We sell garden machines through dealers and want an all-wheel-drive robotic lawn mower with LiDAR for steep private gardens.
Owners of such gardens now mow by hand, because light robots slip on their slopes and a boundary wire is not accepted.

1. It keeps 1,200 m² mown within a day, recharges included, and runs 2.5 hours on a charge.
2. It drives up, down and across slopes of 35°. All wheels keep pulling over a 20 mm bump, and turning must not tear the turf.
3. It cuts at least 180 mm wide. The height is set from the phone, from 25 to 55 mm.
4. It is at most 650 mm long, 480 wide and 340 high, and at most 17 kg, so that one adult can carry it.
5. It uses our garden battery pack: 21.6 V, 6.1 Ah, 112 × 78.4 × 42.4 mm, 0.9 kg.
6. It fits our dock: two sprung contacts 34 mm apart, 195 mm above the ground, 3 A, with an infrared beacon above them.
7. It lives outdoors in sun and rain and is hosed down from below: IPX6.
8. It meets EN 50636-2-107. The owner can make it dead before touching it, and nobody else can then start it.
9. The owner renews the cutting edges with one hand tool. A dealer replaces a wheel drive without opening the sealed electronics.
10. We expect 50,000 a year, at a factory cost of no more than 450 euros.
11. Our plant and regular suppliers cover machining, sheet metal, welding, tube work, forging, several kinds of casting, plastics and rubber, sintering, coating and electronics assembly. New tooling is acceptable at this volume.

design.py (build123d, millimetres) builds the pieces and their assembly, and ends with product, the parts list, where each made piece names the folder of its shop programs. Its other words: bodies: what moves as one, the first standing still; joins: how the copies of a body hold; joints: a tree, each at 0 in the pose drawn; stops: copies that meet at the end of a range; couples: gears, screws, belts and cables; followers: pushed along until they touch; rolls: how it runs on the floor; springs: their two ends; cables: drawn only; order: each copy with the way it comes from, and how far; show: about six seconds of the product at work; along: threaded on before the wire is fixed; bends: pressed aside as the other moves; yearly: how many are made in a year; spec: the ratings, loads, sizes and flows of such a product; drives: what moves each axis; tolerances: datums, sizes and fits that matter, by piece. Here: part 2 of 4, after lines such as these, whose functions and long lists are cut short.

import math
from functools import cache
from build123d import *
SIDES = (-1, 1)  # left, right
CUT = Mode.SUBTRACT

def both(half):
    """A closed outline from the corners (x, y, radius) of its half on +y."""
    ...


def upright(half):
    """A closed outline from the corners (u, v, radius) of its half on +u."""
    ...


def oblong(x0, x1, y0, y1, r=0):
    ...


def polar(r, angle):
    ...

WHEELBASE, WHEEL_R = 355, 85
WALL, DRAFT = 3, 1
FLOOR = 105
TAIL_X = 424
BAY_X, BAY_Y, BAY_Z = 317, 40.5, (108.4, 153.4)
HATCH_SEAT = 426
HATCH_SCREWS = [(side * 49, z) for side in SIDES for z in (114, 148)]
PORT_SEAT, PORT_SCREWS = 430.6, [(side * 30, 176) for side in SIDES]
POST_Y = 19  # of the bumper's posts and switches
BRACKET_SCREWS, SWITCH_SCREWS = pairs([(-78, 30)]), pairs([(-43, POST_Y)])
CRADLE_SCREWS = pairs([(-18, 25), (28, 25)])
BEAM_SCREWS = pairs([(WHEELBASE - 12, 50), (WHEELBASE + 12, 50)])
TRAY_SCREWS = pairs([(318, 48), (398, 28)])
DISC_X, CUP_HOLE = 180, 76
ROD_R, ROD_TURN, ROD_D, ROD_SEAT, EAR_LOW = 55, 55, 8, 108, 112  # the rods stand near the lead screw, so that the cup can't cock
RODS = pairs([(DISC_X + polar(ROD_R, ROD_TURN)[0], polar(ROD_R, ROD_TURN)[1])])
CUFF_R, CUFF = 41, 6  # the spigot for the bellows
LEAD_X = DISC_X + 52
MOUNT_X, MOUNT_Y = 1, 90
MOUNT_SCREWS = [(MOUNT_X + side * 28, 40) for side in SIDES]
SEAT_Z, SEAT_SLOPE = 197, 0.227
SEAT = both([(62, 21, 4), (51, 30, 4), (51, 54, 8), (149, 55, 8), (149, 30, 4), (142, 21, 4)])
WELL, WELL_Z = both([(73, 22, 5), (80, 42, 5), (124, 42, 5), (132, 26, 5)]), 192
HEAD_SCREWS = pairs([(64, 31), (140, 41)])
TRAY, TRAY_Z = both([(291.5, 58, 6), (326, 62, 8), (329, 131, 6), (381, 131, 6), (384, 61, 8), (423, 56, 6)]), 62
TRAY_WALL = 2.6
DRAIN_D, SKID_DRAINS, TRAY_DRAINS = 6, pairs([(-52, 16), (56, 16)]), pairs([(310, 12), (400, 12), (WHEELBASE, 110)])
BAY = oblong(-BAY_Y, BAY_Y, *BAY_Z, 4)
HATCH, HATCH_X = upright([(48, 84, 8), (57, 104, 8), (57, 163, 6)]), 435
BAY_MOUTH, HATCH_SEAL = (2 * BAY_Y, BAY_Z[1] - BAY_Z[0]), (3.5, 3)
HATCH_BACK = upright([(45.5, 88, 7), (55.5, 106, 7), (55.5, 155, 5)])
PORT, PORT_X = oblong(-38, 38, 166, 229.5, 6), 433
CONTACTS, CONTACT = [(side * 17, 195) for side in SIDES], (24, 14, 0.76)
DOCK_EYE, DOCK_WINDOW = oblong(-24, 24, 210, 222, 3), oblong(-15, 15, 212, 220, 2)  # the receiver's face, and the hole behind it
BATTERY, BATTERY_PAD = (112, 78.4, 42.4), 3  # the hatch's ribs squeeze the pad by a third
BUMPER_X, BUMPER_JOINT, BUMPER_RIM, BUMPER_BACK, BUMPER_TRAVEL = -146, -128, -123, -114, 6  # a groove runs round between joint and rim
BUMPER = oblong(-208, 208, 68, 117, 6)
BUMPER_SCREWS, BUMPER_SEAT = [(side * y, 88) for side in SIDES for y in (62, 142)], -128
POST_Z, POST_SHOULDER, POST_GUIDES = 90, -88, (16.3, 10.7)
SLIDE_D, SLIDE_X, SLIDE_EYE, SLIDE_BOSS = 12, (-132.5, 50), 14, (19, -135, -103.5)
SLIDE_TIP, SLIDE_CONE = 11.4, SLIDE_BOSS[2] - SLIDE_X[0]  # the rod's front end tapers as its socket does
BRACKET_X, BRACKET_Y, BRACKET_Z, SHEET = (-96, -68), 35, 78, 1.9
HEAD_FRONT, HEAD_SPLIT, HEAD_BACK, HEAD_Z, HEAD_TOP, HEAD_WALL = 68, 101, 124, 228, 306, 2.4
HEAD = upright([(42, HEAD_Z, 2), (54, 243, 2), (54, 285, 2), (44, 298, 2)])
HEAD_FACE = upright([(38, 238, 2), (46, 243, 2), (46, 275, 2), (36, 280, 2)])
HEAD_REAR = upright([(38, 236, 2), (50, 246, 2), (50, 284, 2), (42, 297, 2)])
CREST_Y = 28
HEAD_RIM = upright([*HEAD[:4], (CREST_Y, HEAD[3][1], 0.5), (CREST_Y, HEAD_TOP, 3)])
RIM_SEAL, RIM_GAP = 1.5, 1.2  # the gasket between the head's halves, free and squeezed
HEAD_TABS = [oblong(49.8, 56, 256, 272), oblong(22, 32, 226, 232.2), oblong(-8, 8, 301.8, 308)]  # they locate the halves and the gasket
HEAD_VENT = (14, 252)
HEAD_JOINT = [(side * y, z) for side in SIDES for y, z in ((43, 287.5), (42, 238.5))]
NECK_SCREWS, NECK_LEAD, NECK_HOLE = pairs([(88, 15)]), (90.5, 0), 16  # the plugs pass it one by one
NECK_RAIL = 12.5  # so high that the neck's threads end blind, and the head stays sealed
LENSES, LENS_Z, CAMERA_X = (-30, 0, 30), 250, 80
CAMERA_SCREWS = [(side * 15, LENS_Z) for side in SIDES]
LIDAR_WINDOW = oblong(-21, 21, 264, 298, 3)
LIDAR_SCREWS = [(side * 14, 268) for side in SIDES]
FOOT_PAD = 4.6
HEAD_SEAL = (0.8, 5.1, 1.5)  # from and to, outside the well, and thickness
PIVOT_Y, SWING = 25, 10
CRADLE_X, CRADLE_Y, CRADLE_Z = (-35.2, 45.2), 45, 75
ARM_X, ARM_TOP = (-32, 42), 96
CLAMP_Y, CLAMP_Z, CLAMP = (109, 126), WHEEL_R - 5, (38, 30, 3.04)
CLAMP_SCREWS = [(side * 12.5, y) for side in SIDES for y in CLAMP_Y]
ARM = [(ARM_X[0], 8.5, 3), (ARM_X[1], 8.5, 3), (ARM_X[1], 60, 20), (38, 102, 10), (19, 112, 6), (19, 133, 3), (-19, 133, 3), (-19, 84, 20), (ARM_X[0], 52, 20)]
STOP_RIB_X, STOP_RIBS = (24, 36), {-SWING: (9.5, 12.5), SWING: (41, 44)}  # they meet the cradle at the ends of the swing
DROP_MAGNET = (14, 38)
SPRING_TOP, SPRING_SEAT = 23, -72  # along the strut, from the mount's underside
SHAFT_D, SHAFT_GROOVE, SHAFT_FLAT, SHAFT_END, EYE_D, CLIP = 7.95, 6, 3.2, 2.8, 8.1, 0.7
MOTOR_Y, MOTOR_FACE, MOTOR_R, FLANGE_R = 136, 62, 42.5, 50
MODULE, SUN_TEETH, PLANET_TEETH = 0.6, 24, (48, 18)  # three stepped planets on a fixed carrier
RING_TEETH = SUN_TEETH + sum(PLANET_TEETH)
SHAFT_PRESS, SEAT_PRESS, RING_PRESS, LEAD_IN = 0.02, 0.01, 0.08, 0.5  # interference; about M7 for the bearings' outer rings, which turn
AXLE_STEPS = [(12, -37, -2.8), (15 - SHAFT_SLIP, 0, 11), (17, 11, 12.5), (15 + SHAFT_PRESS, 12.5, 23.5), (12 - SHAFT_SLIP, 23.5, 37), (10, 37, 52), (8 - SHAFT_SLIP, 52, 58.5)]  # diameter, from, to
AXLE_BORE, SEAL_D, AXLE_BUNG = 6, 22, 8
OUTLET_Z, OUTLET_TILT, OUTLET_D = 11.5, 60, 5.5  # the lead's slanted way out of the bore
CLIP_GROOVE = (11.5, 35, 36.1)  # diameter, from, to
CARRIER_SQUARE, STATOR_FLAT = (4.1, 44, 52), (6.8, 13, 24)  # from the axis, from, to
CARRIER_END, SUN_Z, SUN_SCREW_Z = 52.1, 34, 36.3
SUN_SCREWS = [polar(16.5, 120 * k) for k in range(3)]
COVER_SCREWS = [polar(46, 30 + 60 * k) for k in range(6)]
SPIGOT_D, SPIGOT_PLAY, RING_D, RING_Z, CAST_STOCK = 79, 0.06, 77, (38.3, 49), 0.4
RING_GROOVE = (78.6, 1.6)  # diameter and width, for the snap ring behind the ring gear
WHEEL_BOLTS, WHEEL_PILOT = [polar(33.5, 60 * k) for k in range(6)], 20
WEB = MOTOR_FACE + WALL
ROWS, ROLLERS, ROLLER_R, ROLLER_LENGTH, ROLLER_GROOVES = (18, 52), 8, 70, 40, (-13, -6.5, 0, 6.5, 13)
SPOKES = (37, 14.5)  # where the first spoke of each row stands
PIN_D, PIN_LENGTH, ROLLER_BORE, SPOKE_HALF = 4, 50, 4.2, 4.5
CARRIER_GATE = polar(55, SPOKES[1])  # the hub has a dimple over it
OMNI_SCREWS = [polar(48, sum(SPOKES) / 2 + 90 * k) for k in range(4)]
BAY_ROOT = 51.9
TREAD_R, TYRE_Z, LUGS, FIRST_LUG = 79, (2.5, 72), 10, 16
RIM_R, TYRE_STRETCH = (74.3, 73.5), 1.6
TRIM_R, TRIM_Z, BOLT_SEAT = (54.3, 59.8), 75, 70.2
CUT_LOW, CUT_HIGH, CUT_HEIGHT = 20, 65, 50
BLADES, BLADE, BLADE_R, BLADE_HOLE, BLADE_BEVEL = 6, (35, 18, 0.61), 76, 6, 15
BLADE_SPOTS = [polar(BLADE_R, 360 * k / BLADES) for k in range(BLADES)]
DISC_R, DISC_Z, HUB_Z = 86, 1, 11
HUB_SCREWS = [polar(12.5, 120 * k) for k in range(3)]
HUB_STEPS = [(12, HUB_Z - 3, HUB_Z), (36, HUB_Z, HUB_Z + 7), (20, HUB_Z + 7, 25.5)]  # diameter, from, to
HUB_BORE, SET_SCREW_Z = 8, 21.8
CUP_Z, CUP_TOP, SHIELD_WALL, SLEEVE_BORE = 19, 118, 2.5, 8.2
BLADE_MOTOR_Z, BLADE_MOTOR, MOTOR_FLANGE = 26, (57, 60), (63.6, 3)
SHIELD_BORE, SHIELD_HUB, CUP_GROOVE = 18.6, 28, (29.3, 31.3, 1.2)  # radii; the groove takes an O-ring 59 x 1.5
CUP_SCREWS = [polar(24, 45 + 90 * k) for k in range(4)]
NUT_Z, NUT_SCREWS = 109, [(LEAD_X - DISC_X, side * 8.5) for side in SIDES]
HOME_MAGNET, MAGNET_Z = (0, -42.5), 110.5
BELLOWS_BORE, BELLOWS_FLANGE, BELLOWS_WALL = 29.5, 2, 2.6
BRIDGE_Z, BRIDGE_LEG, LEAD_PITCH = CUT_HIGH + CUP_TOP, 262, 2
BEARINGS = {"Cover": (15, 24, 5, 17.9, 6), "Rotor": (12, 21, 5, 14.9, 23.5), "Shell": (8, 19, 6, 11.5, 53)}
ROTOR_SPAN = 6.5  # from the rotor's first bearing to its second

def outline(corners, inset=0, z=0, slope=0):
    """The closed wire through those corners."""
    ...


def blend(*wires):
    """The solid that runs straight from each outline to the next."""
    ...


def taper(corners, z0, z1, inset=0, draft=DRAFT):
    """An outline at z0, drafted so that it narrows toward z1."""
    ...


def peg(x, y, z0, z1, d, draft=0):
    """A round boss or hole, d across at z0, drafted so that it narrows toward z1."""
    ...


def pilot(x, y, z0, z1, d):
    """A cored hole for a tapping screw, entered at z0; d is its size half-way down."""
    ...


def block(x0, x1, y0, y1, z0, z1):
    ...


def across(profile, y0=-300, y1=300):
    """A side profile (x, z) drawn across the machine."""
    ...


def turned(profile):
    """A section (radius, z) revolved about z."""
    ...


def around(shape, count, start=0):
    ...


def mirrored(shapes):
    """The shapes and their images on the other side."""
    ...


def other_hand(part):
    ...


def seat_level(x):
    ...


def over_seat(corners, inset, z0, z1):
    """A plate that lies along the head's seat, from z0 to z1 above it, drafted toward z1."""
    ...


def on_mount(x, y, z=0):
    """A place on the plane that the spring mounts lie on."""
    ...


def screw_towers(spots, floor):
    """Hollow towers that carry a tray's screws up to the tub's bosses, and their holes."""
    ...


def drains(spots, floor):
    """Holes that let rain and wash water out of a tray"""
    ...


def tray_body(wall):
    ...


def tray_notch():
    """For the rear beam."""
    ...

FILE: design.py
@cache
def make_axle_cover():
    towers, holes = screw_towers(TRAY_SCREWS, TRAY_Z)
    with BuildPart() as cover:
        add(tray_body(0))
        add(tray_body(TRAY_WALL), mode=CUT)
        add(towers + [taper(oblong(326, 390, y - 1.2, y + 1.2, 1), TRAY_Z + 1, TRAY_Z - 1.5, draft=5) for y in (-36, -12, 12, 36)])
        add(holes + [tray_notch()] + drains(TRAY_DRAINS, TRAY_Z), mode=CUT)
    return cover.part


@cache
def make_battery_hatch():
    seat, lip = HATCH_SEAT + 4, TAIL_X + 1.5
    with BuildPart() as hatch:
        add(Plane.YZ * blend(outline(HATCH, 0, lip), outline(HATCH, 0.1, lip + 2), outline(HATCH_BACK, 0, HATCH_X)))
        add(Plane.YZ * blend(outline(HATCH, 2.2, lip - 1), outline(HATCH, 2.3, lip + 1), outline(HATCH_BACK, 0.9, HATCH_X - 2.4)), mode=CUT)
        # The rib that squeezes the gasket, two that hold the pack, and the grip
        add(Plane.YZ * (taper(BAY, HATCH_X - 2, HATCH_SEAT + 2 * HATCH_SEAL[1] / 3, -2.8) - taper(BAY, HATCH_X - 1, HATCH_SEAT, -0.6, -1)))
        add([Plane.YZ * taper(oblong(y - 0.9, y + 0.9, BAY_Z[0] - 1.5, BAY_Z[1] + 1.5), HATCH_X - 2, BAY_X + BATTERY[0] + 2 * BATTERY_PAD / 3) for y in (-20, 20)])
        add([Plane.YZ * taper(oblong(y - 1.2, y + 1.2, 94, 140, 1), HATCH_X - 1, HATCH_X + 1, draft=5) for y in range(-28, 29, 7)])
        add([Plane.YZ * peg(y, z, HATCH_X - 2, seat, 10, 1) for y, z in HATCH_SCREWS])
        add([Plane.YZ * peg(y, z, seat + 2.5, HATCH_X + 1, 6.2, -1) for y, z in HATCH_SCREWS] + [Plane.YZ * peg(y, z, seat - 1, seat + 3, 3.3) for y, z in HATCH_SCREWS], mode=CUT)
    return hatch.part


@cache
def make_hatch_gasket():
    """Closed-cell EPDM foam, soft enough not to bow the hatch. Drawn free: the hatch squeezes it by a third"""
    with BuildPart() as gasket:
        with BuildSketch():
            RectangleRounded(*(size + 2 * HATCH_SEAL[0] for size in BAY_MOUTH), 4 + HATCH_SEAL[0])
            RectangleRounded(*BAY_MOUTH, 4, mode=CUT)
        extrude(amount=HATCH_SEAL[1])
    return gasket.part


def port_rebate():
    """Room for the tub's rim behind the port."""
    return across([(420, 196), (428.6, 204.6), (428.6, 280), (420, 280)], -80, 80)


@cache
def make_charge_port():
    wide, high, thick = CONTACT
    with BuildPart() as port:
        add(Plane.YZ * taper(PORT, TAIL_X + 2, PORT_X))
        add([Plane.YZ * taper(PORT, TAIL_X + 1, PORT_X - 2.4, 2.2), port_rebate()], mode=CUT)
        # A frame round each contact keeps it from turning
        add([Plane.YZ * taper(oblong(y - wide / 2, y + wide / 2, z - high / 2, z + high / 2, 2), PORT_X - 1, PORT_X + 1.5, -2, 0) for y, z in CONTACTS])
        add([Plane.YZ * taper(oblong(y - wide / 2, y + wide / 2, z - high / 2, z + high / 2, 2), PORT_X, PORT_X + 2, -0.2, 0) for y, z in CONTACTS] + [Plane.YZ * peg(y, z, 430, 440, 3.4) for y, z in CONTACTS + PORT_SCREWS], mode=CUT)
        add([Plane.YZ * taper(DOCK_EYE, PORT_X - 0.6, PORT_X + 1, draft=0), Plane.YZ * taper(DOCK_WINDOW, PORT_X - 3, PORT_X, draft=0)], mode=CUT)
    return port.part


@cache
def make_charge_contact():
    with BuildPart() as contact:
        with BuildSketch():
            RectangleRounded(*CONTACT[:2], 2)
            Circle(1.6, mode=CUT)
        extrude(amount=CONTACT[2])
    return contact.part


def bumper_body(wall):
    return Plane.YZ * blend(outline(BUMPER, wall, BUMPER_JOINT + bool(wall)), outline(oblong(-206.5, 206.5, 71, 115.5, 7), wall, -139 + wall / 4), outline(oblong(-203, 203, 79, 111, 8), wall * 0.6, BUMPER_X + wall))


def bumper_notch():
    return taper(both([(-135, 78, 2), (-126, 88, 0)]), 110, 160, draft=0)


@cache
def make_bumper_face():
    with BuildPart() as face:
        add(bumper_body(0))
        add([bumper_body(2.5), bumper_notch()], mode=CUT)
        add([Plane.YZ * peg(y, z, BUMPER_X + 2, BUMPER_SEAT - WALL, 7.6, 1) for y, z in BUMPER_SCREWS])
        add([Plane.YZ * pilot(y, z, BUMPER_SEAT - 2, BUMPER_X + 3.5, 2.8) for y, z in BUMPER_SCREWS], mode=CUT)
    return face.part


@cache
def make_bumper_beam():
    root, stem = BUMPER_BACK - 1, BRACKET_X[0] - BUMPER_TRAVEL
    rib = lambda y0, y1, z0, z1, tip, lean=0: blend(outline(oblong(y0, y1, z0, z1), z=root), outline(oblong(y0 + 0.3 + lean, y1 - 0.3, z0 + 0.3, z1 - 0.3), z=tip))
    ends = [rib(158, 202, z - 1.2, z + 1.2, -93, 8) for z in (79, 93, 107)] + [rib(y - 1.1, y + 1.1, 79, 107, -97) for y in (172, 194)]
    rails = [rib(-160, 160, z - 1.1, z + 1.1, -109) for z in (80, 96)]
    with BuildPart() as beam:
        add([Plane.YZ * blend(outline(BUMPER, 1, BUMPER_RIM), outline(BUMPER, 1.3, BUMPER_BACK - 2), outline(BUMPER, 3, BUMPER_BACK)), Plane.YZ * taper(BUMPER, BUMPER_RIM, BUMPER_JOINT + 0.5, 2.6)])
        add(Plane.YZ * taper(BUMPER, BUMPER_JOINT, BUMPER_BACK - WALL, 4.4), mode=CUT)
        add(Plane.YZ * blend(outline(oblong(-88, 88, 113.5, 115.9), z=BUMPER_RIM), outline(oblong(-76, 76, 113.8, 115.7), z=-134.4)))
        add([Plane.YZ * peg(y, z, BUMPER_SEAT - WALL, root, 12, -1) for y, z in BUMPER_SCREWS])
        add(mirrored([Plane.YZ * shape for shape in ends]) + [Plane.YZ * shape for shape in rails])
        # The stem, with the two posts that carry the springs
        frame = oblong(-32, 32, 79, 101, 3)
        add(Plane.YZ * (taper(frame, root, stem) - taper(frame, root - 1, stem + 1, 2.4, -0.6)))
        add([Plane.YZ * shape for y in (-POST_Y, POST_Y) for shape in (rib(y - 5, y + 5, 80, 100, stem), peg(y, POST_Z, root, POST_SHOULDER, 16, 0.5), peg(y, POST_Z, POST_SHOULDER - 1, BRACKET_X[1], 10.4, 0.5))])
        # The socket for the rod, webbed to the posts behind and along the beam in front
        boss, front, back = SLIDE_BOSS
        add([Plane.YZ * peg(0, POST_Z, root, end, boss, 0.7) for end in (front, back)] + [Plane.YZ * rib(-POST_Y, POST_Y, POST_Z - 1.3, POST_Z + 1.3, back)])
        add([Plane.YZ * rib(-52, 52, z - 1.2, z + 1.2, BUMPER_JOINT + 2) for z in (POST_Z - 8, POST_Z + 8)])
        draft = math.degrees(math.atan((SLIDE_D - SLIDE_TIP) / 2 / SLIDE_CONE))
        add([Plane.YZ * peg(0, POST_Z, *hole) for hole in ((back, SLIDE_X[0], SLIDE_D + 0.04, draft), (back + 0.1, back - 0.7, SLIDE_D + 1.2, 45), (front - 1, back, 4.5))], mode=CUT)
        add([Plane.YZ * shape for y in (-POST_Y, POST_Y) for shape in (peg(y, POST_Z, -120, POST_SHOULDER - WALL, 11, 0.6), peg(y, POST_Z, POST_SHOULDER - 4, BRACKET_X[1] + 1, 3.4))] + [Plane.YZ * shape for y, z in BUMPER_SCREWS for shape in (peg(y, z, BUMPER_SEAT, -108, 7.4, -1), peg(y, z, BUMPER_SEAT - 4, BUMPER_SEAT + 1, 4))], mode=CUT)
    return beam.part


SLIDE_LENGTH, SLIDE_TAPS = SLIDE_X[1] - SLIDE_X[0], [((0, 0, 0), (0, 0, 1), 4, 10)]


def make_bumper_rod():
    r, tip = SLIDE_D / 2, SLIDE_TIP / 2
    with BuildPart() as rod:
        with BuildSketch(Plane.XZ):
            Polygon((0, 0), (tip - 1, 0), (tip, 1), (r, SLIDE_CONE), (r, SLIDE_LENGTH - 1), (r - 1, SLIDE_LENGTH), (0, SLIDE_LENGTH), align=None)
        revolve(axis=Axis.Z)
        add(tapped(SLIDE_TAPS), mode=CUT)
    return rod.part


def channel(x0, x1, half, bottom):
    """A steel channel under the tub's floor, its legs down, bent at one thickness of radius."""
    side = [(x0, bottom, 0), (x0, FLOOR, 2 * SHEET), (x1, FLOOR, 2 * SHEET), (x1, bottom, 0), (x1 - SHEET, bottom, 0), (x1 - SHEET, FLOOR - SHEET, SHEET), (x0 + SHEET, FLOOR - SHEET, SHEET), (x0 + SHEET, bottom, 0)]
    return (Plane.XZ * taper(side, -half, half, draft=0)) & (Plane.YZ * taper([(-half, bottom, 3), (half, bottom, 3), (half, 110, 0), (-half, 110, 0)], x0 - 1, x1 + 1, draft=0))


@cache
def make_bumper_bracket():
    with BuildPart() as bracket:
        add(channel(*BRACKET_X, BRACKET_Y, BRACKET_Z))
        add([Plane.YZ * peg(y, POST_Z, x - 3, x + 3, d) for y in (-POST_Y, POST_Y) for x, d in zip(BRACKET_X, POST_GUIDES)] + [peg(x, y, 100, 106, 4.6) for x, y in BRACKET_SCREWS], mode=CUT)
        add(Plane.YZ * peg(0, POST_Z, BRACKET_X[0] - 1, BRACKET_X[1] + 1, SLIDE_EYE), mode=CUT)
    return bracket.part


def head_front_body(wall):
    shell = blend(outline(HEAD, wall, HEAD_SPLIT + bool(wall)), outline(HEAD, wall + 0.6, 78 + wall / 3), outline(HEAD_FACE, wall * 0.7, HEAD_FRONT + wall))
    return Plane.YZ * (shell + taper(oblong(-CREST_Y, CREST_Y, 256, HEAD_TOP, 3), HEAD_SPLIT + bool(wall), HEAD_FRONT + wall, wall, 1.3))


@cache
def head_front_casting():
    with BuildPart() as front:
        add(head_front_body(0))
        add(head_front_body(HEAD_WALL), mode=CUT)
        rails = [taper([(y + u, HEAD_Z + v, r) for u, v, r in upright([(4, 1, 0), (4, NECK_RAIL, 3.9)])], x + 4, 69, draft=-1) for x, y in NECK_SCREWS]
        bosses = [Pos(y, z) * Rot(0, 0, math.degrees(math.atan2(math.copysign(0.78, z - LENS_Z), math.copysign(1, y)))) * taper([(-3, -3, 2.9), (12, -3, 0), (12, 3, 0), (-3, 3, 2.9)], HEAD_SPLIT, 69, draft=-1) for y, z in HEAD_JOINT]
        add([(Plane.YZ * shape) & head_front_body(HEAD_WALL / 2) & block(0, HEAD_SPLIT, -60, 60, 0, 400) for shape in rails + bosses])
        add([Plane.YZ * peg(y, z, CAMERA_X, HEAD_FRONT + 1, 6.2, -1.5) for y, z in CAMERA_SCREWS])
        add([Plane.YZ * taper(LIDAR_WINDOW, 66, 72, draft=0)] + [Plane.YZ * peg(y, LENS_Z, 66, 72, 10) for y in LENSES], mode=CUT)
    return front.part


# Tapped holes as (mouth, direction, thread, depth)
HEAD_FRONT_TAPS = [((HEAD_SPLIT, y, z), (-1, 0, 0), 3, 7) for y, z in HEAD_JOINT] + [((CAMERA_X, y, z), (-1, 0, 0), 3, 7) for y, z in CAMERA_SCREWS] + [((x, y, HEAD_Z), (0, 0, 1), 4, 8) for x, y in NECK_SCREWS]
PITCH = {3: 0.5, 4: 0.7}


def tapped(taps, run_out=3):
    """Each thread at its major diameter, and the core hole that goes on for so many pitches."""
    return [Plane(at, z_dir=way) * turned([(0, -0.5), (d / 2, -0.5), (d / 2, deep), ((d - PITCH[d]) / 2, deep), ((d - PITCH[d]) / 2, deep + run_out * PITCH[d]), (0, deep + run_out * PITCH[d] + 0.3 * (d - PITCH[d]))]) for at, way, d, deep in taps]


@cache
def make_head_front():
    with BuildPart() as front:
        add(head_front_casting())
        add(tapped(HEAD_FRONT_TAPS) + [peg(*NECK_LEAD, HEAD_Z - 1, HEAD_Z + 4, NECK_HOLE)], mode=CUT)
    return front.part


def head_back_body(wall):
    start = HEAD_SPLIT - bool(wall)
    crest = lambda top: oblong(-CREST_Y, CREST_Y, 280, top, 3)
    parts = [
        blend(outline(HEAD, wall, start), outline(HEAD, wall + 0.6, 108 - wall / 3), outline(HEAD_REAR, wall, 115 - wall)),
        taper(oblong(-32, 32, 243, 297, 3), start + 2, HEAD_BACK - wall, wall, 1.5),
        blend(outline(oblong(-46, 46, 273, 296.4, 6), wall, 109), outline(oblong(-34, 34, 283, 294.6, 4), wall, 132 - wall)),
        blend(outline(crest(HEAD_TOP), wall, start), outline(crest(HEAD_TOP), wall + 0.3, 111 - wall / 2), outline(crest(299), wall + 0.6, 116 - wall)),
    ]
    return Plane.YZ * parts[0].fuse(*parts[1:])


@cache
def make_head_back():
    with BuildPart() as back:
        add(head_back_body(0))
        # Cooling fins
        add([Plane.YZ * taper(oblong(y - 1.1, y + 1.1, 245, 284), HEAD_BACK - 1, 129, draft=2) for y in (-28, -21, -7, 0, 7, 21, 28)])
        add(mirrored([Plane.YZ * blend(outline(oblong(30, 48, z - 1.1, z + 1.1), z=114), outline(oblong(30, 42, z - 0.8, z + 0.8), z=122)) for z in (251, 260, 268)]))
        add(head_back_body(HEAD_WALL), mode=CUT)
        # The rim stands back for the gasket, while the bosses meet; tabs reach into the front half
        rim = HEAD_SPLIT + RIM_GAP
        add(Plane.YZ * taper(HEAD_RIM, HEAD_SPLIT - 1, rim, -1, 0), mode=CUT)
        reach = Plane.YZ * taper(HEAD_RIM, rim, HEAD_SPLIT - 2.5, HEAD_WALL + 0.1, 2) + (head_back_body(HEAD_WALL / 2) & block(rim, 140, -60, 60, 200, 320))
        tabs = [(Plane.YZ * taper(tab, HEAD_SPLIT - 3, 125, draft=-1.5)) & reach for tab in HEAD_TABS]
        add(mirrored(tabs[:-1]) + tabs[-1:] + [(Plane.YZ * peg(y, z, HEAD_SPLIT, 128, 10, -1.5)) & reach for y, z in HEAD_JOINT])
        add([Plane.YZ * peg(y, z, HEAD_SPLIT + 4, 135, 6.2, -1.5) for y, z in HEAD_JOINT] + [Plane.YZ * peg(y, z, 100, 106, 3.4) for y, z in HEAD_JOINT] + [Plane.YZ * peg(y, z, 120, 126, 3.4) for y, z in LIDAR_SCREWS] + [Plane.YZ * peg(*HEAD_VENT, 120, 126, 3)], mode=CUT)
    return back.part


@cache
def make_head_seal():
    """Drawn free: the head's halves squeeze it by a fifth."""
    with BuildPart() as seal:
        add(taper(HEAD_RIM, 0, RIM_SEAL, 0, 0))
        add(taper(HEAD_RIM, -1, RIM_SEAL + 1, HEAD_WALL, 0), mode=CUT)
    return seal.part


@cache
def make_head_window():
    with BuildPart() as window:
        add(Plane.YZ * taper(upright([(43, 243, 3), (43, 258, 3), (25, 262, 3), (25, 302, 3)]), HEAD_FRONT, HEAD_FRONT - 1.5, draft=2))
    return window.part


@cache
def make_head_foot():
    lean = 0.6 / (HEAD_SPLIT - 78)  # the head's own draft
    neck = lambda wall: blend(outline(oblong(74, 106, -31, 31, 5), wall, SEAT_Z + 1 - wall, SEAT_SLOPE), outline(oblong(78.5, HEAD_SPLIT + 1.5, -28, 28, 5), wall, HEAD_Z + lean * HEAD_SPLIT - wall, -lean))
    buttress = lambda wall: blend(outline(oblong(109, 128, -26, 26, 4), wall, SEAT_Z + 1 - wall, SEAT_SLOPE), outline(oblong(114, 121, -22, 22, 3), wall * 0.8, 234 - wall))
    with BuildPart() as foot:
        add([over_seat(SEAT, 2.5, 0, 2.8), neck(0) - block(HEAD_SPLIT, 120, -40, 40, HEAD_Z - 0.1, 240), buttress(0)])
        add([over_seat(oblong(72, 128, side * y - 1.1, side * y + 1.1, 1), 0, 2, 5.4) for side in SIDES for y in (38.5, 43.5, 48.5)])
        add([peg(x, y, seat_level(x) + 1.4, seat_level(x) + FOOT_PAD, 10.4, 3) for x, y in HEAD_SCREWS])
        add([neck(WALL), buttress(2.6), peg(*NECK_LEAD, 215, 235, NECK_HOLE)] + [peg(x, y, seat_level(x) - 2, seat_level(x) + 6, 4.5, -2) for x, y in HEAD_SCREWS] + [peg(x, y, HEAD_Z - 3, HEAD_Z + 1, 4.5) for x, y in NECK_SCREWS], mode=CUT)
        add([peg(x, y, HEAD_Z - 2.5, 215, 9) for x, y in NECK_SCREWS], mode=CUT)
    return foot.part


def well_on_seat():
    """The well's outline as it lies in the plane of the seat."""
    return [(x * math.hypot(1, SEAT_SLOPE), y, r) for x, y, r in WELL]


@cache
def make_head_gasket():
    """Drawn free: the head's foot squeezes it by a fifth."""
    with BuildPart() as gasket:
        add(taper(well_on_seat(), 0, HEAD_SEAL[2], -HEAD_SEAL[1], 0))
        add(taper(well_on_seat(), -1, 2, -HEAD_SEAL[0], 0), mode=CUT)
    return gasket.part


def strut(z):
    """A place on the right spring's axis."""
    return on_mount(MOUNT_X, MOUNT_Y, z)


def spring_mount_taps():
    return [((x - MOUNT_X, y - MOUNT_Y, 0), (0, 0, 1), 4, 10) for x, y in MOUNT_SCREWS]


@cache
def spring_mount_casting():
    plate = upright([(48, -60, 3), (48, -31, 3), (0, 28, 19)])
    window = upright([(24, -33, 2), (13, -21.5, 2)])
    leg = [(20, -22, 1), (28, -30, 1), (40, -30, 1), (21, -7, 1)]
    knob = lambda wall: blend(outline(oblong(-11, 11, -6.5, 6.5, 3.5), wall, 25 - wall), outline(oblong(-9.8, 9.8, -5.6, 5.6, 3.5), wall, 35.5 - wall), outline(oblong(-8, 8, -4, 4, 3), wall * 0.7, 37.5 - wall))
    with BuildPart() as mount:
        add(taper(plate, 0, 8.5, draft=2))
        add(taper(plate, -1, 5.5, 2.4, 3), mode=CUT)
        add([taper(window, 6, 0, -2.6, 3), knob(0), turned([(0, -26), (13.9, -26), (14.4, 0), (14.7, 6), (16.4, 6), (16.4, 8), (15.8, 24.5), (14.4, 26), (0, 26)])])
        add([peg(x, y, 6, 0, 9, 3) for (x, y, _), *_ in spring_mount_taps()])
        add([turned([(0, -4), (18.2, -4), (18.4, 0), (0, 0)]), peg(0, 0, 0, 6, 36.8, -2) & taper(plate, 0, 8.5, 1, 2), taper(oblong(-12, 12, -20, -10, 1), 6, 0, draft=2)])
        add([taper(window, -1, 10, draft=-2), knob(2.4), peg(0, 0, -27, SPRING_TOP, 24.8, 1.2)] + [taper([(side * x, y, r) for x, y, r in leg], 7.6, 10, draft=0) for side in SIDES], mode=CUT)
    return mount.part


@cache
def make_spring_mount():
    with BuildPart() as mount:
        add(spring_mount_casting())
        add(tapped(spring_mount_taps()), mode=CUT)
    return mount.part


def axle_groove(x, side):
    return Plane.XZ * taper([(x - 6.5, 78, 0), (x + 6.5, 78, 0), (x + 5.9, WHEEL_R + 6, 5.9), (x - 5.9, WHEEL_R + 6, 5.9)], -side * 104, -side * 170, draft=0)


def clamp_seat(x, side):
    """The ribs and bosses in which a motor's axle is clamped, and its groove and cored holes."""
    ribs = [taper(oblong(x - 14, x + 14, side * y - 2, side * y + 2), ARM_TOP - 2, CLAMP_Z + 0.2, draft=2) for y in CLAMP_Y]
    ribs.append(taper(oblong(x - 14, x + 14, side * CLAMP_Y[1], side * (CLAMP_Y[1] + 4.6)), ARM_TOP - 2, CLAMP_Z + 0.2, draft=1))
    boss = lambda u, y: [(x + u * 0.66, side * (y - 4.3), 3), (x + u * 1.44, side * (y - 4.3), 0), (x + u * 1.44, side * (y + 4.8), 0), (x + u * 0.66, side * (y + 4.8), 3)]
    bosses = [taper(boss(u, y), ARM_TOP - 2, CLAMP_Z + 0.2, draft=2) for u, y in CLAMP_SCREWS]
    return ribs + bosses, [axle_groove(x, side), *(peg(x + u, side * y, CLAMP_Z - 1, CLAMP_Z + 9, 3.1, 1.5) for u, y in CLAMP_SCREWS)]


def clamp_taps(x, side):
    return [((x + u, side * y, CLAMP_Z + 0.2), (0, 0, 1), 4, 10) for u, y in CLAMP_SCREWS]


@cache
def swing_arm_casting():
    """The right arm."""
    seat, hollows = clamp_seat(0, 1)
    spot = strut(SPRING_SEAT)
    x, y, _ = spot.position
    lug = [(PIVOT_Y - 10, ARM_TOP - 1, 0), (PIVOT_Y - 8.8, WHEEL_R - 9, 8.6), (PIVOT_Y + 8.8, WHEEL_R - 9, 8.6), (PIVOT_Y + 10, ARM_TOP - 1, 0)]
    lugs = [(Plane.YZ * taper(lug, x0 - 1, x0 + 8, draft=0)) & taper(oblong(x0, x0 + 6, 0, 50), ARM_TOP, 70, draft=1) for x0 in (ARM_X[0] + 0.8, ARM_X[1] - 6.8)]
    with BuildPart() as arm:
        add([taper(ARM, WHEEL_R, ARM_TOP, draft=1.5), taper(ARM, WHEEL_R, CLAMP_Z + 0.2, draft=1.5)])
        add([peg(x, y, ARM_TOP - 1, 112, 23, 2) - spot * peg(0, 0, 0, 30, 60), spot * peg(0, 0, -1, 6, 15, 22)])
        for angle, ys in STOP_RIBS.items():
            web = Pos(0, PIVOT_Y, WHEEL_R) * Rot(-angle, 0, 0) * block(-50, 50, -40, 40, FLOOR - SHEET - WHEEL_R, 40)
            add(taper(oblong(*STOP_RIB_X, *ys, 1), ARM_TOP - 1, FLOOR, draft=2) - web)
        add([taper(ARM, CLAMP_Z - 1, ARM_TOP - WALL, 2.7, 2), peg(x, y, ARM_TOP - 4, 112, 17, 3) - spot * peg(0, 0, -2.6, 30, 60)], mode=CUT)
        add(seat + lugs + [peg(*DROP_MAGNET, ARM_TOP - 2, ARM_TOP - 5.2, 14, 3), taper(oblong(-26, 40.5, 58, 61), ARM_TOP - 2, 86, draft=2)])
        add([*hollows, peg(*DROP_MAGNET, ARM_TOP + 1, ARM_TOP - 3, 10.1)], mode=CUT)
    return arm.part


@cache
def make_swing_arm_right():
    with BuildPart() as arm:
        add(swing_arm_casting())
        add(tapped(clamp_taps(0, 1)) + [Plane.YZ * peg(PIVOT_Y, WHEEL_R, -40, 50, 10)], mode=CUT)
    return arm.part


def make_swing_arm_left():
    return other_hand(make_swing_arm_right())


@cache
def rear_beam_casting():
    plan = [(WHEELBASE + x, y, r) for x, y, r in both([(-22, 62, 20), (-19, 100, 20), (-19, 133, 3), (19, 133, 3), (19, 100, 20), (22, 62, 20)])]
    top = lambda wall: Plane.YZ * taper(upright([(140, 70, 0), (140, ARM_TOP - wall, 0), (100, ARM_TOP - wall, 10), (64, FLOOR - wall, 10)]), 300, 400, draft=0)
    seats = [clamp_seat(WHEELBASE, side) for side in SIDES]
    with BuildPart() as beam:
        add(taper(plan, CLAMP_Z + 0.2, 110, draft=1) & top(0))
        add(taper(plan, CLAMP_Z - 1, 110, 2.6, 1.5) & top(WALL), mode=CUT)
        add([shape for seat, _ in seats for shape in seat] + [taper(oblong(WHEELBASE - 20, WHEELBASE + 20, y - 1.5, y + 1.5), FLOOR - 2, 88, draft=2) for y in (-36, 0, 36)])
        add([shape for _, hollows in seats for shape in hollows] + [peg(x, y, 100, 106, 4.8) for x, y in BEAM_SCREWS], mode=CUT)
    return beam.part


@cache
def make_rear_beam():
    with BuildPart() as beam:
        add(rear_beam_casting())
        add(tapped([tap for side in SIDES for tap in clamp_taps(WHEELBASE, side)]), mode=CUT)
    return beam.part


@cache
def make_axle_clamp():
    with BuildPart() as clamp:
        with BuildSketch():
            RectangleRounded(*CLAMP[:2], 3)
            with Locations([(x, y - sum(CLAMP_Y) / 2) for x, y in CLAMP_SCREWS]):
                Circle(2.25, mode=CUT)
        extrude(amount=CLAMP[2])
    return clamp.part


@cache
def make_pivot_cradle():
    with BuildPart() as cradle:
        add(channel(*CRADLE_X, CRADLE_Y, CRADLE_Z))
        # The rear holes have a flat that keeps the shafts from turning
        add([Plane.YZ * peg(side * PIVOT_Y, WHEEL_R, -40, 50, EYE_D) - block(0, 60, -50, 50, WHEEL_R + SHAFT_FLAT + 0.06, 100) for side in SIDES] + [peg(x, y, 100, 106, 4.6) for x, y in CRADLE_SCREWS], mode=CUT)
        add(Plane.YZ * peg(0, POST_Z, CRADLE_X[0] - 1, CRADLE_X[1] + 1, SLIDE_EYE), mode=CUT)
    return cradle.part


SHAFT_SPAN = CRADLE_X[1] - CRADLE_X[0] + 0.4


@cache
def make_pivot_shaft():
    r, span, groove = SHAFT_D / 2, SHAFT_SPAN / 2, CLIP + 0.1
    end = [(r, span), (SHAFT_GROOVE / 2, span), (SHAFT_GROOVE / 2, span + groove), (r, span + groove), (r, span + SHAFT_END - 0.5), (r - 0.5, span + SHAFT_END), (0, span + SHAFT_END)]
    with BuildPart() as shaft:
        with BuildSketch(Plane.XZ):
            Polygon(*((u, -z) for u, z in reversed(end)), *end, align=None)
        revolve(axis=Axis.Z)
        add(block(-5, 5, SHAFT_FLAT, 5, span - 3, span + 4), mode=CUT)
    return shaft.part


def axle_profile():
    """A cone leads seal and bearing from the clamped end onto their seat; each other seat has a lead-in on the side that its part comes from."""
    (d0, z0, z1), *collars = AXLE_STEPS[:3]
    seats = [point for d, start, end in AXLE_STEPS[3:] for point in ((d / 2, start), (d / 2, end - 0.3), (d / 2 - 0.3, end))]
    return [(d0 / 2 - LEAD_IN, z0), (d0 / 2, z0 + LEAD_IN), (d0 / 2, z1), *((d / 2, z) for d, *ends in collars for z in ends), *seats]


def outlet(along):
    """A place on the axis of the lead's way out, so far from the axle's own."""
    return Pos(0, 0, OUTLET_Z) * Rot(-OUTLET_TILT, 0, 0) * Pos(0, 0, along)


AXLE_FLAT = (WHEEL_R - CLAMP_Z, sum(CLAMP_Y) / 2 - MOTOR_Y - CLAMP[1] / 2 - 0.1, sum(CLAMP_Y) / 2 - MOTOR_Y + CLAMP[1] / 2 + 0.1)
AXLE_DEPTH = OUTLET_Z + 5


@cache
def make_motor_axle():
    start, end, (square, z0, z1), (groove, *walls) = AXLE_STEPS[0][1], AXLE_STEPS[-1][2], CARRIER_SQUARE, CLIP_GROOVE
    with BuildPart() as axle:
        with BuildSketch(Plane.XZ):
            Polygon((AXLE_BORE / 2, start), *axle_profile(), (0, end), (0, AXLE_DEPTH + 0.3 * AXLE_BORE), (AXLE_BORE / 2, AXLE_DEPTH), align=None)
            with Locations((groove / 2 + 1, sum(walls) / 2)):
                Rectangle(2, walls[1] - walls[0], mode=CUT)
        revolve(axis=Axis.Z)
        # Flats for the clamp and the stator, the square for the planet carrier, and the lead's outlet
        add([block(-10, 10, -10, -flat, low, high) for flat, low, high in (AXLE_FLAT, STATOR_FLAT)] + around(block(-6, 6, square, 6, z0, z1 + 1), 4) + [outlet(0) * peg(0, 0, 0, 14, OUTLET_D)], mode=CUT)
    return axle.part


def mouth(r, z, way, stock):
    """The mouth of a seat that runs from z along way, from the bore outward: drafted as cast, chamfered as turned."""
    return [(r + stock / 2, z)] if stock else [(r, z + way * LEAD_IN), (r + LEAD_IN, z)]

def shell_profile(stock):
    """The motor's shell; stock is what the casting has in its three seats."""
    spigot, ring, bearing = (d / 2 - stock for d in (SPIGOT_D, RING_D - RING_PRESS, BEARINGS["Shell"][1] - SEAT_PRESS))
    lean, (groove, wide), z = stock / 2, RING_GROOVE, RING_Z[0]
    behind_ring = [(38.6, z - 0.5)] if stock else [(groove / 2, z), (groove / 2, z - wide), (38.6, z - wide)]
    return [
        *mouth(spigot, 3, 1, stock), (FLANGE_R, 3), (FLANGE_R - 0.2, 8), (MOTOR_R + 1, 8), (MOTOR_R, 9), (MOTOR_R - 0.7, MOTOR_FACE - 1), (MOTOR_R - 1.7, MOTOR_FACE), (WHEEL_PILOT / 2, MOTOR_FACE), (WHEEL_PILOT / 2 - 0.1, MOTOR_FACE + 2), (0, MOTOR_FACE + 2),
        (0, 59.5), (8, 59.5), (8.2, 59), (bearing, 59), *mouth(bearing, 53, 1, stock), (12.2, 53), (12.6, 59), (36.4, 59), (37.4, 58), (37.7, RING_Z[1]), (ring, RING_Z[1]), (ring + lean, z), *behind_ring, (39, 9), (spigot, 9),
    ]  # fmt: skip


def motor_shell(stock):
    with BuildPart() as shell:
        add(turned(shell_profile(stock)))
        add(around(taper([(29.3, -4.2, 4), (39.5, -4.2, 0), (39.5, 4.2, 0), (29.3, 4.2, 4)], 60, RING_Z[1] + 0.4, draft=2), len(WHEEL_BOLTS)) + around(taper(oblong(11.5, 38.5, -1.3, 1.3), 60, 54, draft=2), 6, 30))
    return shell.part


SHELL_TAPS = [((x, y, MOTOR_FACE), (0, 0, -1), 4, 9) for x, y in WHEEL_BOLTS] + [((x, y, 3), (0, 0, 1), 3, 6) for x, y in COVER_SCREWS]
SHELL_RUN_OUT = 2  # short, so that the wheel bolts' holes stay blind and the gears dry


@cache
def make_motor_shell():
    with BuildPart() as shell:
        add(motor_shell(0))
        add(tapped(SHELL_TAPS, SHELL_RUN_OUT), mode=CUT)
    return shell.part


COVER_GROOVE = (38.3, 4.2, 6.35)  # radius, from, to; for an O-ring 76 x 1.5


def motor_cover(stock):
    spigot, (groove, z0, z1), lean = (SPIGOT_D - SPIGOT_PLAY) / 2 + stock, COVER_GROOVE, stock / 2
    seal = [(spigot, 3), (spigot - lean, 8)] if stock else [(spigot, 3), (spigot, z0), (groove, z0), (groove, z1), (spigot, z1), (spigot, 7.5), (spigot - 0.5, 8)]
    bearing, lip = (BEARINGS["Cover"][1] - SEAT_PRESS) / 2 - stock, SEAL_D / 2 - stock
    seats = [*reversed(mouth(bearing, 11, -1, stock)), (bearing, 6), (lip + lean, 6), (lip, 3), (lip + lean, LEAD_IN + lean), (lip + stock + LEAD_IN, 0)]
    with BuildPart() as cover:
        add(turned([(FLANGE_R - 0.1, 0), (FLANGE_R, 3), *seal, (36, 8), (35.7, 3), (15.4, 3), (14.9, 11), *seats]))
        add(around(taper(oblong(14, 36.6, -1.2, 1.2), 2, 6.5, draft=3), 6))
        add([peg(x, y, -1, 4, 3.4) for x, y in COVER_SCREWS], mode=CUT)
    return cover.part


@cache
def make_motor_cover():
    return motor_cover(0)


@cache
def make_stator():
    """Its hub has a notch for the lead, and a recess for the rotor's hub."""
    seat = AXLE_STEPS[3][1]
    with BuildPart() as stator:
        add(turned([(7.5, seat), (12, seat), (12, 17), (32, 17), (32, 27), (14, 27), (14, 22.8), (7.5, 22.8)]))
        add(block(-4, 4, -8, -STATOR_FLAT[0] - 0.02, STATOR_FLAT[1] + 0.2, 22.8))
        add(around(block(18, 33, -1, 1, 16, 28), 12, 15) + [block(-3, 3, 6, 13, seat - 1, 21.5)], mode=CUT)
        add(around(taper(oblong(18, 29, -3.8, 3.8, 2), 14, 30, draft=0), 12))
    return stator.part


@cache
def make_rotor():
    """A bearing is pressed into each end of its hub, which also centres the sun gear."""
    _, d, wide, _, z = BEARINGS["Rotor"]
    r = (d - SEAT_PRESS) / 2
    bore = [*reversed(mouth(r, 36.5, -1, 0)), (r, z + ROTOR_SPAN), (9.6, z + ROTOR_SPAN), (9.6, z + wide), (r, z + wide), *mouth(r, z, 1, 0)]
    with BuildPart() as rotor:
        add(turned([(32.5, 15), (37, 15), (37, SUN_Z), (13, SUN_Z), (13, 36.5), *bore, (13, z), (13, 30.8), (19.5, 30.8), (19.5, 32), (35, 32), (35, 29), (32.5, 29)]))
        add([peg(x, y, 30, SUN_Z + 1, 3) for x, y in SUN_SCREWS], mode=CUT)
    return rotor.part


def pitch_radius(teeth):
    return MODULE * teeth / 2


@cache
def make_sun_gear():
    """With its flange, and the slinger that keeps the grease off the magnets. The gears are drawn 0.1 inside their pitch circles"""
    r = pitch_radius(SUN_TEETH) - 0.1
    with BuildPart() as sun:
        add(turned([(13.02, SUN_Z), (20, SUN_Z), (20, 37.9), (36, 37.9), (36, 38.5), (r, 38.5), (r, 43.4), (5.2, 43.4), (5.2, 37.3), (13.02, 37.3)]))
        add([peg(x, y, z, 39, d) for x, y in SUN_SCREWS for z, d in ((SUN_Z - 1, 3.2), (SUN_SCREW_Z, 6.2))], mode=CUT)
    return sun.part


@cache
def make_planet_carrier():
    """Each planet's large step meshes with the sun, and its small one with the ring. It is pressed onto the axle's square."""
    (square, z0, _), orbit = CARRIER_SQUARE, pitch_radius(SUN_TEETH + PLANET_TEETH[0])
    large, small = (2 * pitch_radius(teeth) - 0.2 for teeth in PLANET_TEETH)
    with BuildPart() as carrier:
        add(turned([(0, z0), (8, z0), (8, 49.6), (orbit + 4, 49.6), (orbit + 4, CARRIER_END), (0, CARRIER_END)]))
        add([step for z, top, d in ((39.1, 43, large), (42, 49.3, small), (49, 50, 4)) for step in around(peg(orbit, 0, z, top, d), 3)])
        add(taper(oblong(-square, square, -square, square), 43.5, 60, SHAFT_PRESS / 2, 0) & peg(0, 0, 40, 60, 10.1), mode=CUT)
    return carrier.part


@cache
def make_ring_gear():
    """With a skirt round the planets' large steps, and lugs astride the shell's bosses that carry the torque"""
    (z0, z1), r, teeth = RING_Z, RING_D / 2, pitch_radius(RING_TEETH) + 0.1
    crown = turned([(35.8, z1 - 1), (37.4, z1 - 1), (37.4, z1 + 4.5), (35.8, z1 + 4.5)])
    with BuildPart() as ring:
        add(turned([(37.1, z0), (r, z0), (r, z1 - 0.3), (r - 0.3, z1), (teeth, z1), (teeth, 43.7), (31, 43.7), (31, z1 - 2), (37.1, z1 - 2)]))
        add([lug for side in SIDES for lug in around(crown & block(30, 40, side * 6.25 - 2, side * 6.25 + 2, z0, 60), len(WHEEL_BOLTS))])
    return ring.part


def roller_at(row, k):
    """A roller's place, its axis along z."""
    return Rot(0, 0, SPOKES[row] + (k + 0.5) * 360 / ROLLERS) * Pos(ROLLER_R, 0, ROWS[row]) * Rot(90, 0, 0)


def half_spokes(row, way):
    """The halves of one row's spokes that lie on one side of its pins, and the pins' seats."""
    z, turn = ROWS[row], math.radians(180 / ROLLERS)
    edge = lambda x: (x * math.sin(turn) - ROLLER_LENGTH / 2 - 0.4) / math.cos(turn)
    wedge = taper(both([(52, 6, 0), (57, edge(60), 0), (60, edge(60), 0), (83, edge(83), 0)]), z, z + way * SPOKE_HALF)
    rounded = turned([(45, z), *((75.8 + u, z + way * v) for u, v in (polar(4.6, a) for a in (0, 25, 50, 75))), (75.8, z + way * 4.6), (45, z + way * 4.6)])
    return around(wedge & rounded, ROLLERS, SPOKES[row]), [roller_at(row, k) * peg(0, 0, -PIN_LENGTH / 2 - 0.2, PIN_LENGTH / 2 + 0.2, PIN_D + 0.05) for k in range(ROLLERS)]


@cache
def make_omni_ring():
    z = ROWS[0]
    spokes, seats = half_spokes(0, -1)
    with BuildPart() as ring:
        add([turned([(43.2, z), (53.6, z), (53.4, z - 8), (51.3, z - 8), (51.2, z - WALL), (43.2, z - WALL)])] + spokes)
        add(seats + [peg(x, y, z - 4, z + 1, 3.3) for x, y in OMNI_SCREWS], mode=CUT)
    return ring.part


def inner_bays():
    """The sectors of the inner row's spokes; the carrier's wall leans one way in these and the other way between them."""
    z0, z1 = ROWS
    bay = lambda z, half: outline(both([(BAY_ROOT, 10.2 + half, 0), (170, 33.8 + half, 0)]), z=z)
    return around(blend(bay(z0, -1), bay(z1 + 1, 1)), ROLLERS, SPOKES[0])


@cache
def make_omni_carrier():
    (low, seats_low), (high, seats_high), middle = half_spokes(0, 1), half_spokes(1, -1), sum(ROWS) / 2
    with BuildPart() as carrier:
        wall = lambda r0, r1: turned([(51.2, ROWS[0]), (r0, ROWS[0]), (r1, ROWS[1]), (51.2, ROWS[1]), (51, middle)])
        add([wall(53.6, 54.1).cut(*inner_bays()), *(wall(54.1, 53.6) & bay for bay in inner_bays())] + low + high)
        add([Pos(x, y) * turned([(0, ROWS[0]), (3.7, ROWS[0]), (3.9, middle), (3.7, ROWS[1]), (0, ROWS[1])]) for x, y in OMNI_SCREWS])
        add(seats_low + seats_high + [pilot(x, y, z, middle, 2.35) for x, y in OMNI_SCREWS for z in ROWS], mode=CUT)
    return carrier.part


def wheel_face():
    """The holes by which a wheel sits on its motor."""
    return [peg(x, y, MOTOR_FACE - 1, WEB + 1, 4.5) for x, y in WHEEL_BOLTS] + [peg(0, 0, MOTOR_FACE - 1, WEB + 1, WHEEL_PILOT + 0.2)]


@cache
def make_omni_hub():
    z = ROWS[1]
    spokes, seats = half_spokes(1, 1)
    with BuildPart() as hub:
        add([turned([(51.2, z), (53.8, z), (53.6, WEB), (0, WEB), (0, MOTOR_FACE), (51, MOTOR_FACE)])] + spokes + [peg(x, y, MOTOR_FACE + 1, z, 10.4, 1) for x, y in OMNI_SCREWS])
        add(seats + wheel_face() + [peg(x, y, z + WALL, WEB + 1, 6, -1) for x, y in OMNI_SCREWS] + [peg(x, y, z - 1, z + 4, 3.3) for x, y in OMNI_SCREWS] + [peg(*CARRIER_GATE, z - 1, z + 0.8, 5.6, 5)], mode=CUT)
    return hub.part


def core_body():
    half = ROLLER_LENGTH / 2
    ribs = blend(*(outline(oblong(3, tip, -thick, thick), z=z) for z, tip, thick in ((2.5 - half, 9.5, 0.6), (0, 11, 0.8), (half - 2.5, 9.5, 0.6))))
    return turned([(0, -half), (4.6, -half), (4.85, 0), (4.6, half), (0, half)]).fuse(*around(ribs, 6))


@cache
def make_roller_core():
    with BuildPart() as core:
        add(core_body())
        Cylinder(ROLLER_BORE / 2, ROLLER_LENGTH + 2, mode=CUT)
    return core.part


def roller_body():
    half = ROLLER_LENGTH / 2
    crown = lambda z: (math.sqrt(WHEEL_R**2 - z**2) - ROLLER_R, z)
    with BuildPart() as body:
        with BuildSketch(Plane.XZ):
            with BuildLine():
                ThreePointArc(crown(1.6 - half), crown(0), crown(half - 1.6))
                Polyline(crown(half - 1.6), (11.2, half - 0.4), (0, half - 0.1), (0, 0.1 - half), (11.2, 0.4 - half), crown(1.6 - half))
            make_face()
        revolve(axis=Axis.Z)
        # Grooves, each broken by four bridges
        rings = [peg(0, 0, z - 0.85, z + 0.85, 40) - peg(0, 0, z - 1, z + 1, 2 * crown(z)[0] - 3) for z in ROLLER_GROOVES]
        add([ring.cut(*around(block(0, 21, -0.9, 0.9, -half, half), 4)) for ring in rings], mode=CUT)
    return body.part


@cache
def make_roller():
    body = roller_body()
    with BuildPart() as roller:
        add(body)
        add(core_body(), mode=CUT)
    return roller.part


def tyre_keys(play):
    """Ribs on the rim that the tyre is keyed on"""
    rows = [(TYRE_Z[0] - 1, RIM_R[0], 2.2), (WEB, RIM_R[1], 1.4)]
    return around(blend(*(outline(oblong(r - 2.2, r + 1.4 + play, -half - play, half + play), z=z) for z, r, half in rows)), LUGS, FIRST_LUG)


@cache
def make_rear_rim():
    wide, narrow = RIM_R
    with BuildPart() as rim:
        add(turned([(wide - 2.6, 0), (77, 0), (77, TYRE_Z[0]), (wide, TYRE_Z[0]), (narrow, WEB), (0, WEB), (0, MOTOR_FACE), (51.4, MOTOR_FACE), (51.8, 22), (53.2, 22), (53.7, MOTOR_FACE), (narrow - 2.6, MOTOR_FACE)]))
        add(tyre_keys(0) + around(blend(outline(oblong(52.5, 72, -1.1, 1.1), z=MOTOR_FACE + 1), outline(oblong(52.5, 72.6, -0.7, 0.7), z=24)), LUGS, FIRST_LUG + 180 / LUGS))
        add(wheel_face(), mode=CUT)
    return rim.part


@cache
def make_rear_tyre():
    """Drawn free: the rim stretches its bore by 2%, and the hubcap clamps its lip."""
    (z0, z1), middle, pitch = TYRE_Z, sum(TYRE_Z) / 2, 360 / LUGS
    tip = WHEEL_R - 0.05
    lug = lambda a, b: Plane.YZ * blend(outline(oblong(-4.4, 4.4, a, b, 1), z=TREAD_R - 3), outline(oblong(-1.7, 1.7, a + 2.5, b - 2.5, 1), z=tip))
    notches = [(k - 2) * 4.4 + pitch / 2 for k in range(5)]
    outer = across([(TREAD_R - 1.5, 54), (TREAD_R + 1, 54), (TREAD_R + 1, z1 + 1), (71.5, z1 + 1), (71.5, z1 - 1.2), (TREAD_R - 1.5, z1 - 5)], -1.1, 1.1)
    inner = block(TREAD_R - 1.5, TREAD_R + 1, -1.1, 1.1, z0 - 1, 20)
    with BuildPart() as tyre:
        with BuildSketch(Plane.XZ):
            add(Face(outline([(RIM_R[0] - TYRE_STRETCH, z0, 0), (TREAD_R, z0, 2), (TREAD_R, z1, 5), (61.2, z1, 1.5), (61.2, WEB + WALL, 0), (56, WEB + WALL, 0), (56, WEB, 0), (RIM_R[1] - TYRE_STRETCH, WEB, 0)])))
        revolve(axis=Axis.Z)
        add(around(lug(middle + 0.5, z1 - 0.6), LUGS, FIRST_LUG) + around(lug(z0 + 0.5, middle - 0.5), LUGS, FIRST_LUG + pitch / 2))
        add([shape for turn in notches for shape in around(outer, LUGS, FIRST_LUG + turn) + around(inner, LUGS, FIRST_LUG + turn + pitch / 2)] + tyre_keys(0.1), mode=CUT)
    return tyre.part


@cache
def make_hubcap():
    inner, outer = TRIM_R
    trap = [(inner + 1.2, TRIM_Z), (inner + 1.3, TRIM_Z - 0.6), (outer - 1.3, TRIM_Z - 0.6), (outer - 1.2, TRIM_Z)]  # for the ring's gate and the weld's flash
    face = [(0, 76), (27.5, 76), (38, 70.8), (38.6, 69), (43, 68.6), (43.6, 67.3), (49.5, 67.3), (53.4, 76.4), (inner - 0.1, 76.4), (inner - 0.1, TRIM_Z), *trap, (outer + 0.1, TRIM_Z), (outer + 0.1, 76.4), (60.8, 76.4)]
    back = [(61, WEB + WALL), (58.8, WEB + WALL), (58.6, 72.8), (54.4, 72.8), (51, WEB), (42, WEB), (41.4, 66.5), (37, 66.8), (36.2, 69.2), (27, 73.7), (0, 73.7)]
    with BuildPart() as cap:
        with BuildSketch(Plane.XZ):
            Polygon(*reversed(face + back), align=None)
        revolve(axis=Axis.Z)
        add([peg(x, y, WEB, 77, 11.4, -1) & turned([(0, WEB), (45, WEB), (37.5, 70), (27.3, 75), (0, 75)]) for x, y in WHEEL_BOLTS])
        add([peg(x, y, BOLT_SEAT, 78, 8.2, -2) for x, y in WHEEL_BOLTS] + wheel_face()[:-1] + [peg(x, y, WEB, BOLT_SEAT + 1, 4.5) for x, y in WHEEL_BOLTS], mode=CUT)
    return cap.part


@cache
def make_rim_ring():
    inner, outer = TRIM_R
    with BuildPart() as ring:
        with BuildSketch(Plane.XZ):
            Polygon((inner, TRIM_Z), (outer, TRIM_Z), (outer, TRIM_Z + 1.5), (outer - 0.5, TRIM_Z + 2), (inner + 0.5, TRIM_Z + 2), (inner, TRIM_Z + 1.5), align=None)
        revolve(axis=Axis.Z)
    return ring.part


@cache
def make_cutting_disc():
    top = [(DISC_R - 0.1, DISC_Z + 4), (DISC_R - 2.2, DISC_Z + 4), (DISC_R - 2.4, DISC_Z + 2.6), (42, DISC_Z + 2.6), (22, HUB_Z), (6.05, HUB_Z)]
    with BuildPart() as disc:
        with BuildSketch(Plane.XZ):
            Polygon((6.05, HUB_Z - 3), (21, HUB_Z - 3), (41, DISC_Z), (DISC_R, DISC_Z), *top, align=None)
        revolve(axis=Axis.Z)
        add([peg(x, y, DISC_Z + 2, DISC_Z + 9, 10.4, 1) for x, y in BLADE_SPOTS] + around(taper(oblong(32, 73, -1, 1), DISC_Z + 2, DISC_Z + 6.5) - turned([(0, 0), (42, 0), (41.5, DISC_Z + 1.3), (21.5, HUB_Z - 1.5), (0, HUB_Z - 1.5)]), BLADES))
        add([peg(x, y, 0, DISC_Z + 7.5, 5) for x, y in BLADE_SPOTS] + [peg(x, y, 0, 12, 4.5) for x, y in HUB_SCREWS], mode=CUT)
    return disc.part


@cache
def make_blade():
    long, wide, thick = BLADE
    bevel = thick / math.tan(math.radians(BLADE_BEVEL))
    with BuildPart() as blade:
        with BuildSketch(Plane.YZ):
            Polygon((-wide / 2, 0), (wide / 2, 0), (wide / 2 - bevel, thick), (bevel - wide / 2, thick), align=None)
        extrude(amount=long / 2, both=True)
        with Locations((-BLADE_HOLE, 0), (BLADE_HOLE, 0)):
            Cylinder(2.9, 3, mode=CUT)
    return blade.part


BLADE_NECK = (3, 1.1)  # the relief under the shoulder
BLADE_SCREW = [(0, -2.2), (3.9, -2.2), (4.5, -1.6), (4.5, 0), (2.75, 0), (2.75, DISC_Z), (BLADE_NECK[0] / 2, DISC_Z), (BLADE_NECK[0] / 2, DISC_Z + BLADE_NECK[1]), (2, DISC_Z + BLADE_NECK[1]), (2, DISC_Z + 5.5), (1.5, DISC_Z + 6), (0, DISC_Z + 6)]
BLADE_SOCKET = (3, 1.8)


@cache
def make_blade_screw():
    with BuildPart() as screw:
        add(turned(BLADE_SCREW))
        with BuildSketch(Plane.XY.offset(BLADE_SCREW[0][1])):
            RegularPolygon(BLADE_SOCKET[0] / 2, 6, major_radius=False)
        extrude(amount=BLADE_SOCKET[1], mode=CUT)
    return screw.part


SET_SCREW_TURN = 60
HUB_TAPS = [((x, y, HUB_Z), (0, 0, 1), 4, 7) for x, y in HUB_SCREWS] + [((*polar(10, SET_SCREW_TURN), SET_SCREW_Z), (*polar(-1, SET_SCREW_TURN), 0), 4, 6)]


@cache
def make_disc_hub():
    with BuildPart() as hub:
        with BuildSketch(Plane.XZ):
            Polygon((HUB_BORE / 2, HUB_STEPS[0][1]), *((d / 2, z) for d, z0, z1 in HUB_STEPS for z in (z0, z1)), (HUB_BORE / 2, HUB_STEPS[-1][2]), align=None)
        revolve(axis=Axis.Z)
        add([peg(x, y, HUB_Z - 0.1, HUB_Z + 7.1, 4) for x, y in HUB_SCREWS] + [Rot(0, 0, SET_SCREW_TURN) * (Plane.YZ * peg(0, SET_SCREW_Z, 0, 12, 4))], mode=CUT)
    return hub.part


def motor_cup(bore, draft):
    """With the sleeves' bores as moulded, or as drilled."""
    lead, flange, ear = LEAD_X - DISC_X, CUP_TOP - WALL, EAR_LOW - CUT_LOW
    rods, turns = [(x - DISC_X, y) for x, y in RODS], [Rot(0, 0, side * ROD_TURN) for side in SIDES]
    rebate = [(BELLOWS_BORE - 0.2, CUP_Z), (BELLOWS_BORE - 0.1, CUP_Z + 0.8 * BELLOWS_FLANGE), (35, CUP_Z + 0.8 * BELLOWS_FLANGE)]
    lip, (r0, r1, deep) = SHIELD_HUB + 0.2, CUP_GROOVE
    with BuildPart() as cup:
        add(turned([(lip, CUP_Z), *rebate, (36.2, flange), (39.5, flange), (39.5, CUP_TOP), (lip + 1.5, CUP_TOP)]))
        add([turn * taper(oblong(0, ROD_R + 9, -9, 9, 8.5), flange, CUP_TOP, draft=0) for turn in turns])
        add([taper(plan, flange, CUP_TOP, draft=0) for plan in (oblong(0, lead + 10, -13.5, 13.5, 8), oblong(-7, 7, HOME_MAGNET[1] - 6, 0, 6))])
        # Sleeves on the guide rods with their webs, and bosses for the nut and the magnet
        add([peg(x, y, flange + 1, ear, 14.4, 1) for x, y in rods] + [turn * taper(oblong(30, ROD_R - 5, -1.3, 1.3), flange + 1, ear + 3, draft=0.7) for turn in turns])
        add([peg(x, y, flange + 1, NUT_Z, 6.4, 1) for x, y in NUT_SCREWS] + [peg(*HOME_MAGNET, flange + 1, MAGNET_Z, 7.4, 1)])
        # Its lip lies between the shield and the motor's flange, and has a groove for the O-ring
        add([peg(0, 0, BLADE_MOTOR_Z, CUP_TOP + 1, 64.4, -0.7), peg(0, 0, BLADE_MOTOR_Z - deep, BLADE_MOTOR_Z + 1, 2 * r1) - peg(0, 0, CUP_Z, BLADE_MOTOR_Z + 2, 2 * r0)], mode=CUT)
        add([peg(x, y, ear - 1, CUP_TOP + 1, bore, draft) for x, y in rods] + [pilot(x, y, NUT_Z - 1, CUP_TOP + 1, 2.4) for x, y in NUT_SCREWS], mode=CUT)
        add([peg(lead, 0, NUT_Z - 1, CUP_TOP + 1, 10.4), pilot(*HOME_MAGNET, MAGNET_Z - 1, CUP_TOP + 1, 2.4)], mode=CUT)
    return cup.part


@cache
def make_motor_cup():
    return motor_cup(SLEEVE_BORE, 0)


@cache
def make_cutter_shield():
    """The blade motor's face is screwed flat on its hub, so that it sheds the motor's 25 W into the disc's draught."""
    low = CUP_Z - SHIELD_WALL
    hub = [(SHIELD_HUB, CUP_Z), (SHIELD_HUB - 0.25, BLADE_MOTOR_Z), (SHIELD_BORE, BLADE_MOTOR_Z)]
    with BuildPart() as shield:
        with BuildSketch(Plane.XZ):
            Polygon((SHIELD_BORE + 0.35, low), (48, low), (88, 12), (89.7, 10), (90, 5), (92.2, 5), (92, 11), (89.4, 14.3), (48.2, CUP_Z), *hub, align=None)
        revolve(axis=Axis.Z)
        add([peg(x, y, low - 1, BLADE_MOTOR_Z + 1, 4.4, -1) for x, y in CUP_SCREWS], mode=CUT)
    return shield.part


def bellows_folds():
    """The bellows' inside, from its flange on the shield up to its cuff on the tub's spigot."""
    low, high, legs = CUP_Z + BELLOWS_FLANGE + 0.4, FLOOR - CUFF - CUT_HEIGHT - 1.6, 8
    return [(38.5 if k % 2 == 0 else 48, low + (high - low) * k / legs) for k in range(legs + 1)]


@cache
def make_bellows():
    """Drawn free: cup and shield squeeze its flange, and the ear clamp its cuff, each by a fifth."""
    folds, lip, top = bellows_folds(), CUP_Z + BELLOWS_FLANGE, FLOOR - CUT_HEIGHT - 0.2
    r, neck = folds[-1]
    cuff = [(CUFF_R + 2, neck - 0.6), (CUFF_R + 2, top), (CUFF_R, top), (CUFF_R, top - CUFF), (r, top - CUFF)]
    with BuildPart() as bellows:
        add(turned([(BELLOWS_BORE, CUP_Z), (r + BELLOWS_WALL, CUP_Z), *((u + BELLOWS_WALL, z) for u, z in folds[:-1]), *cuff, *reversed(folds), (r, lip), (BELLOWS_BORE, lip)]))
    return bellows.part


ROD_LENGTH = BRIDGE_Z - ROD_SEAT
ROD_TAPS = [((0, 0, 0), (0, 0, 1), 4, 10), ((0, 0, ROD_LENGTH), (0, 0, -1), 4, 10)]


@cache
def make_guide_rod():
    with BuildPart() as rod:
        Cylinder(ROD_D / 2, ROD_LENGTH, align=(Align.CENTER, Align.CENTER, Align.MIN))
        chamfer(rod.edges().filter_by(GeomType.CIRCLE), 0.5)
        add(tapped(ROD_TAPS), mode=CUT)
    return rod.part
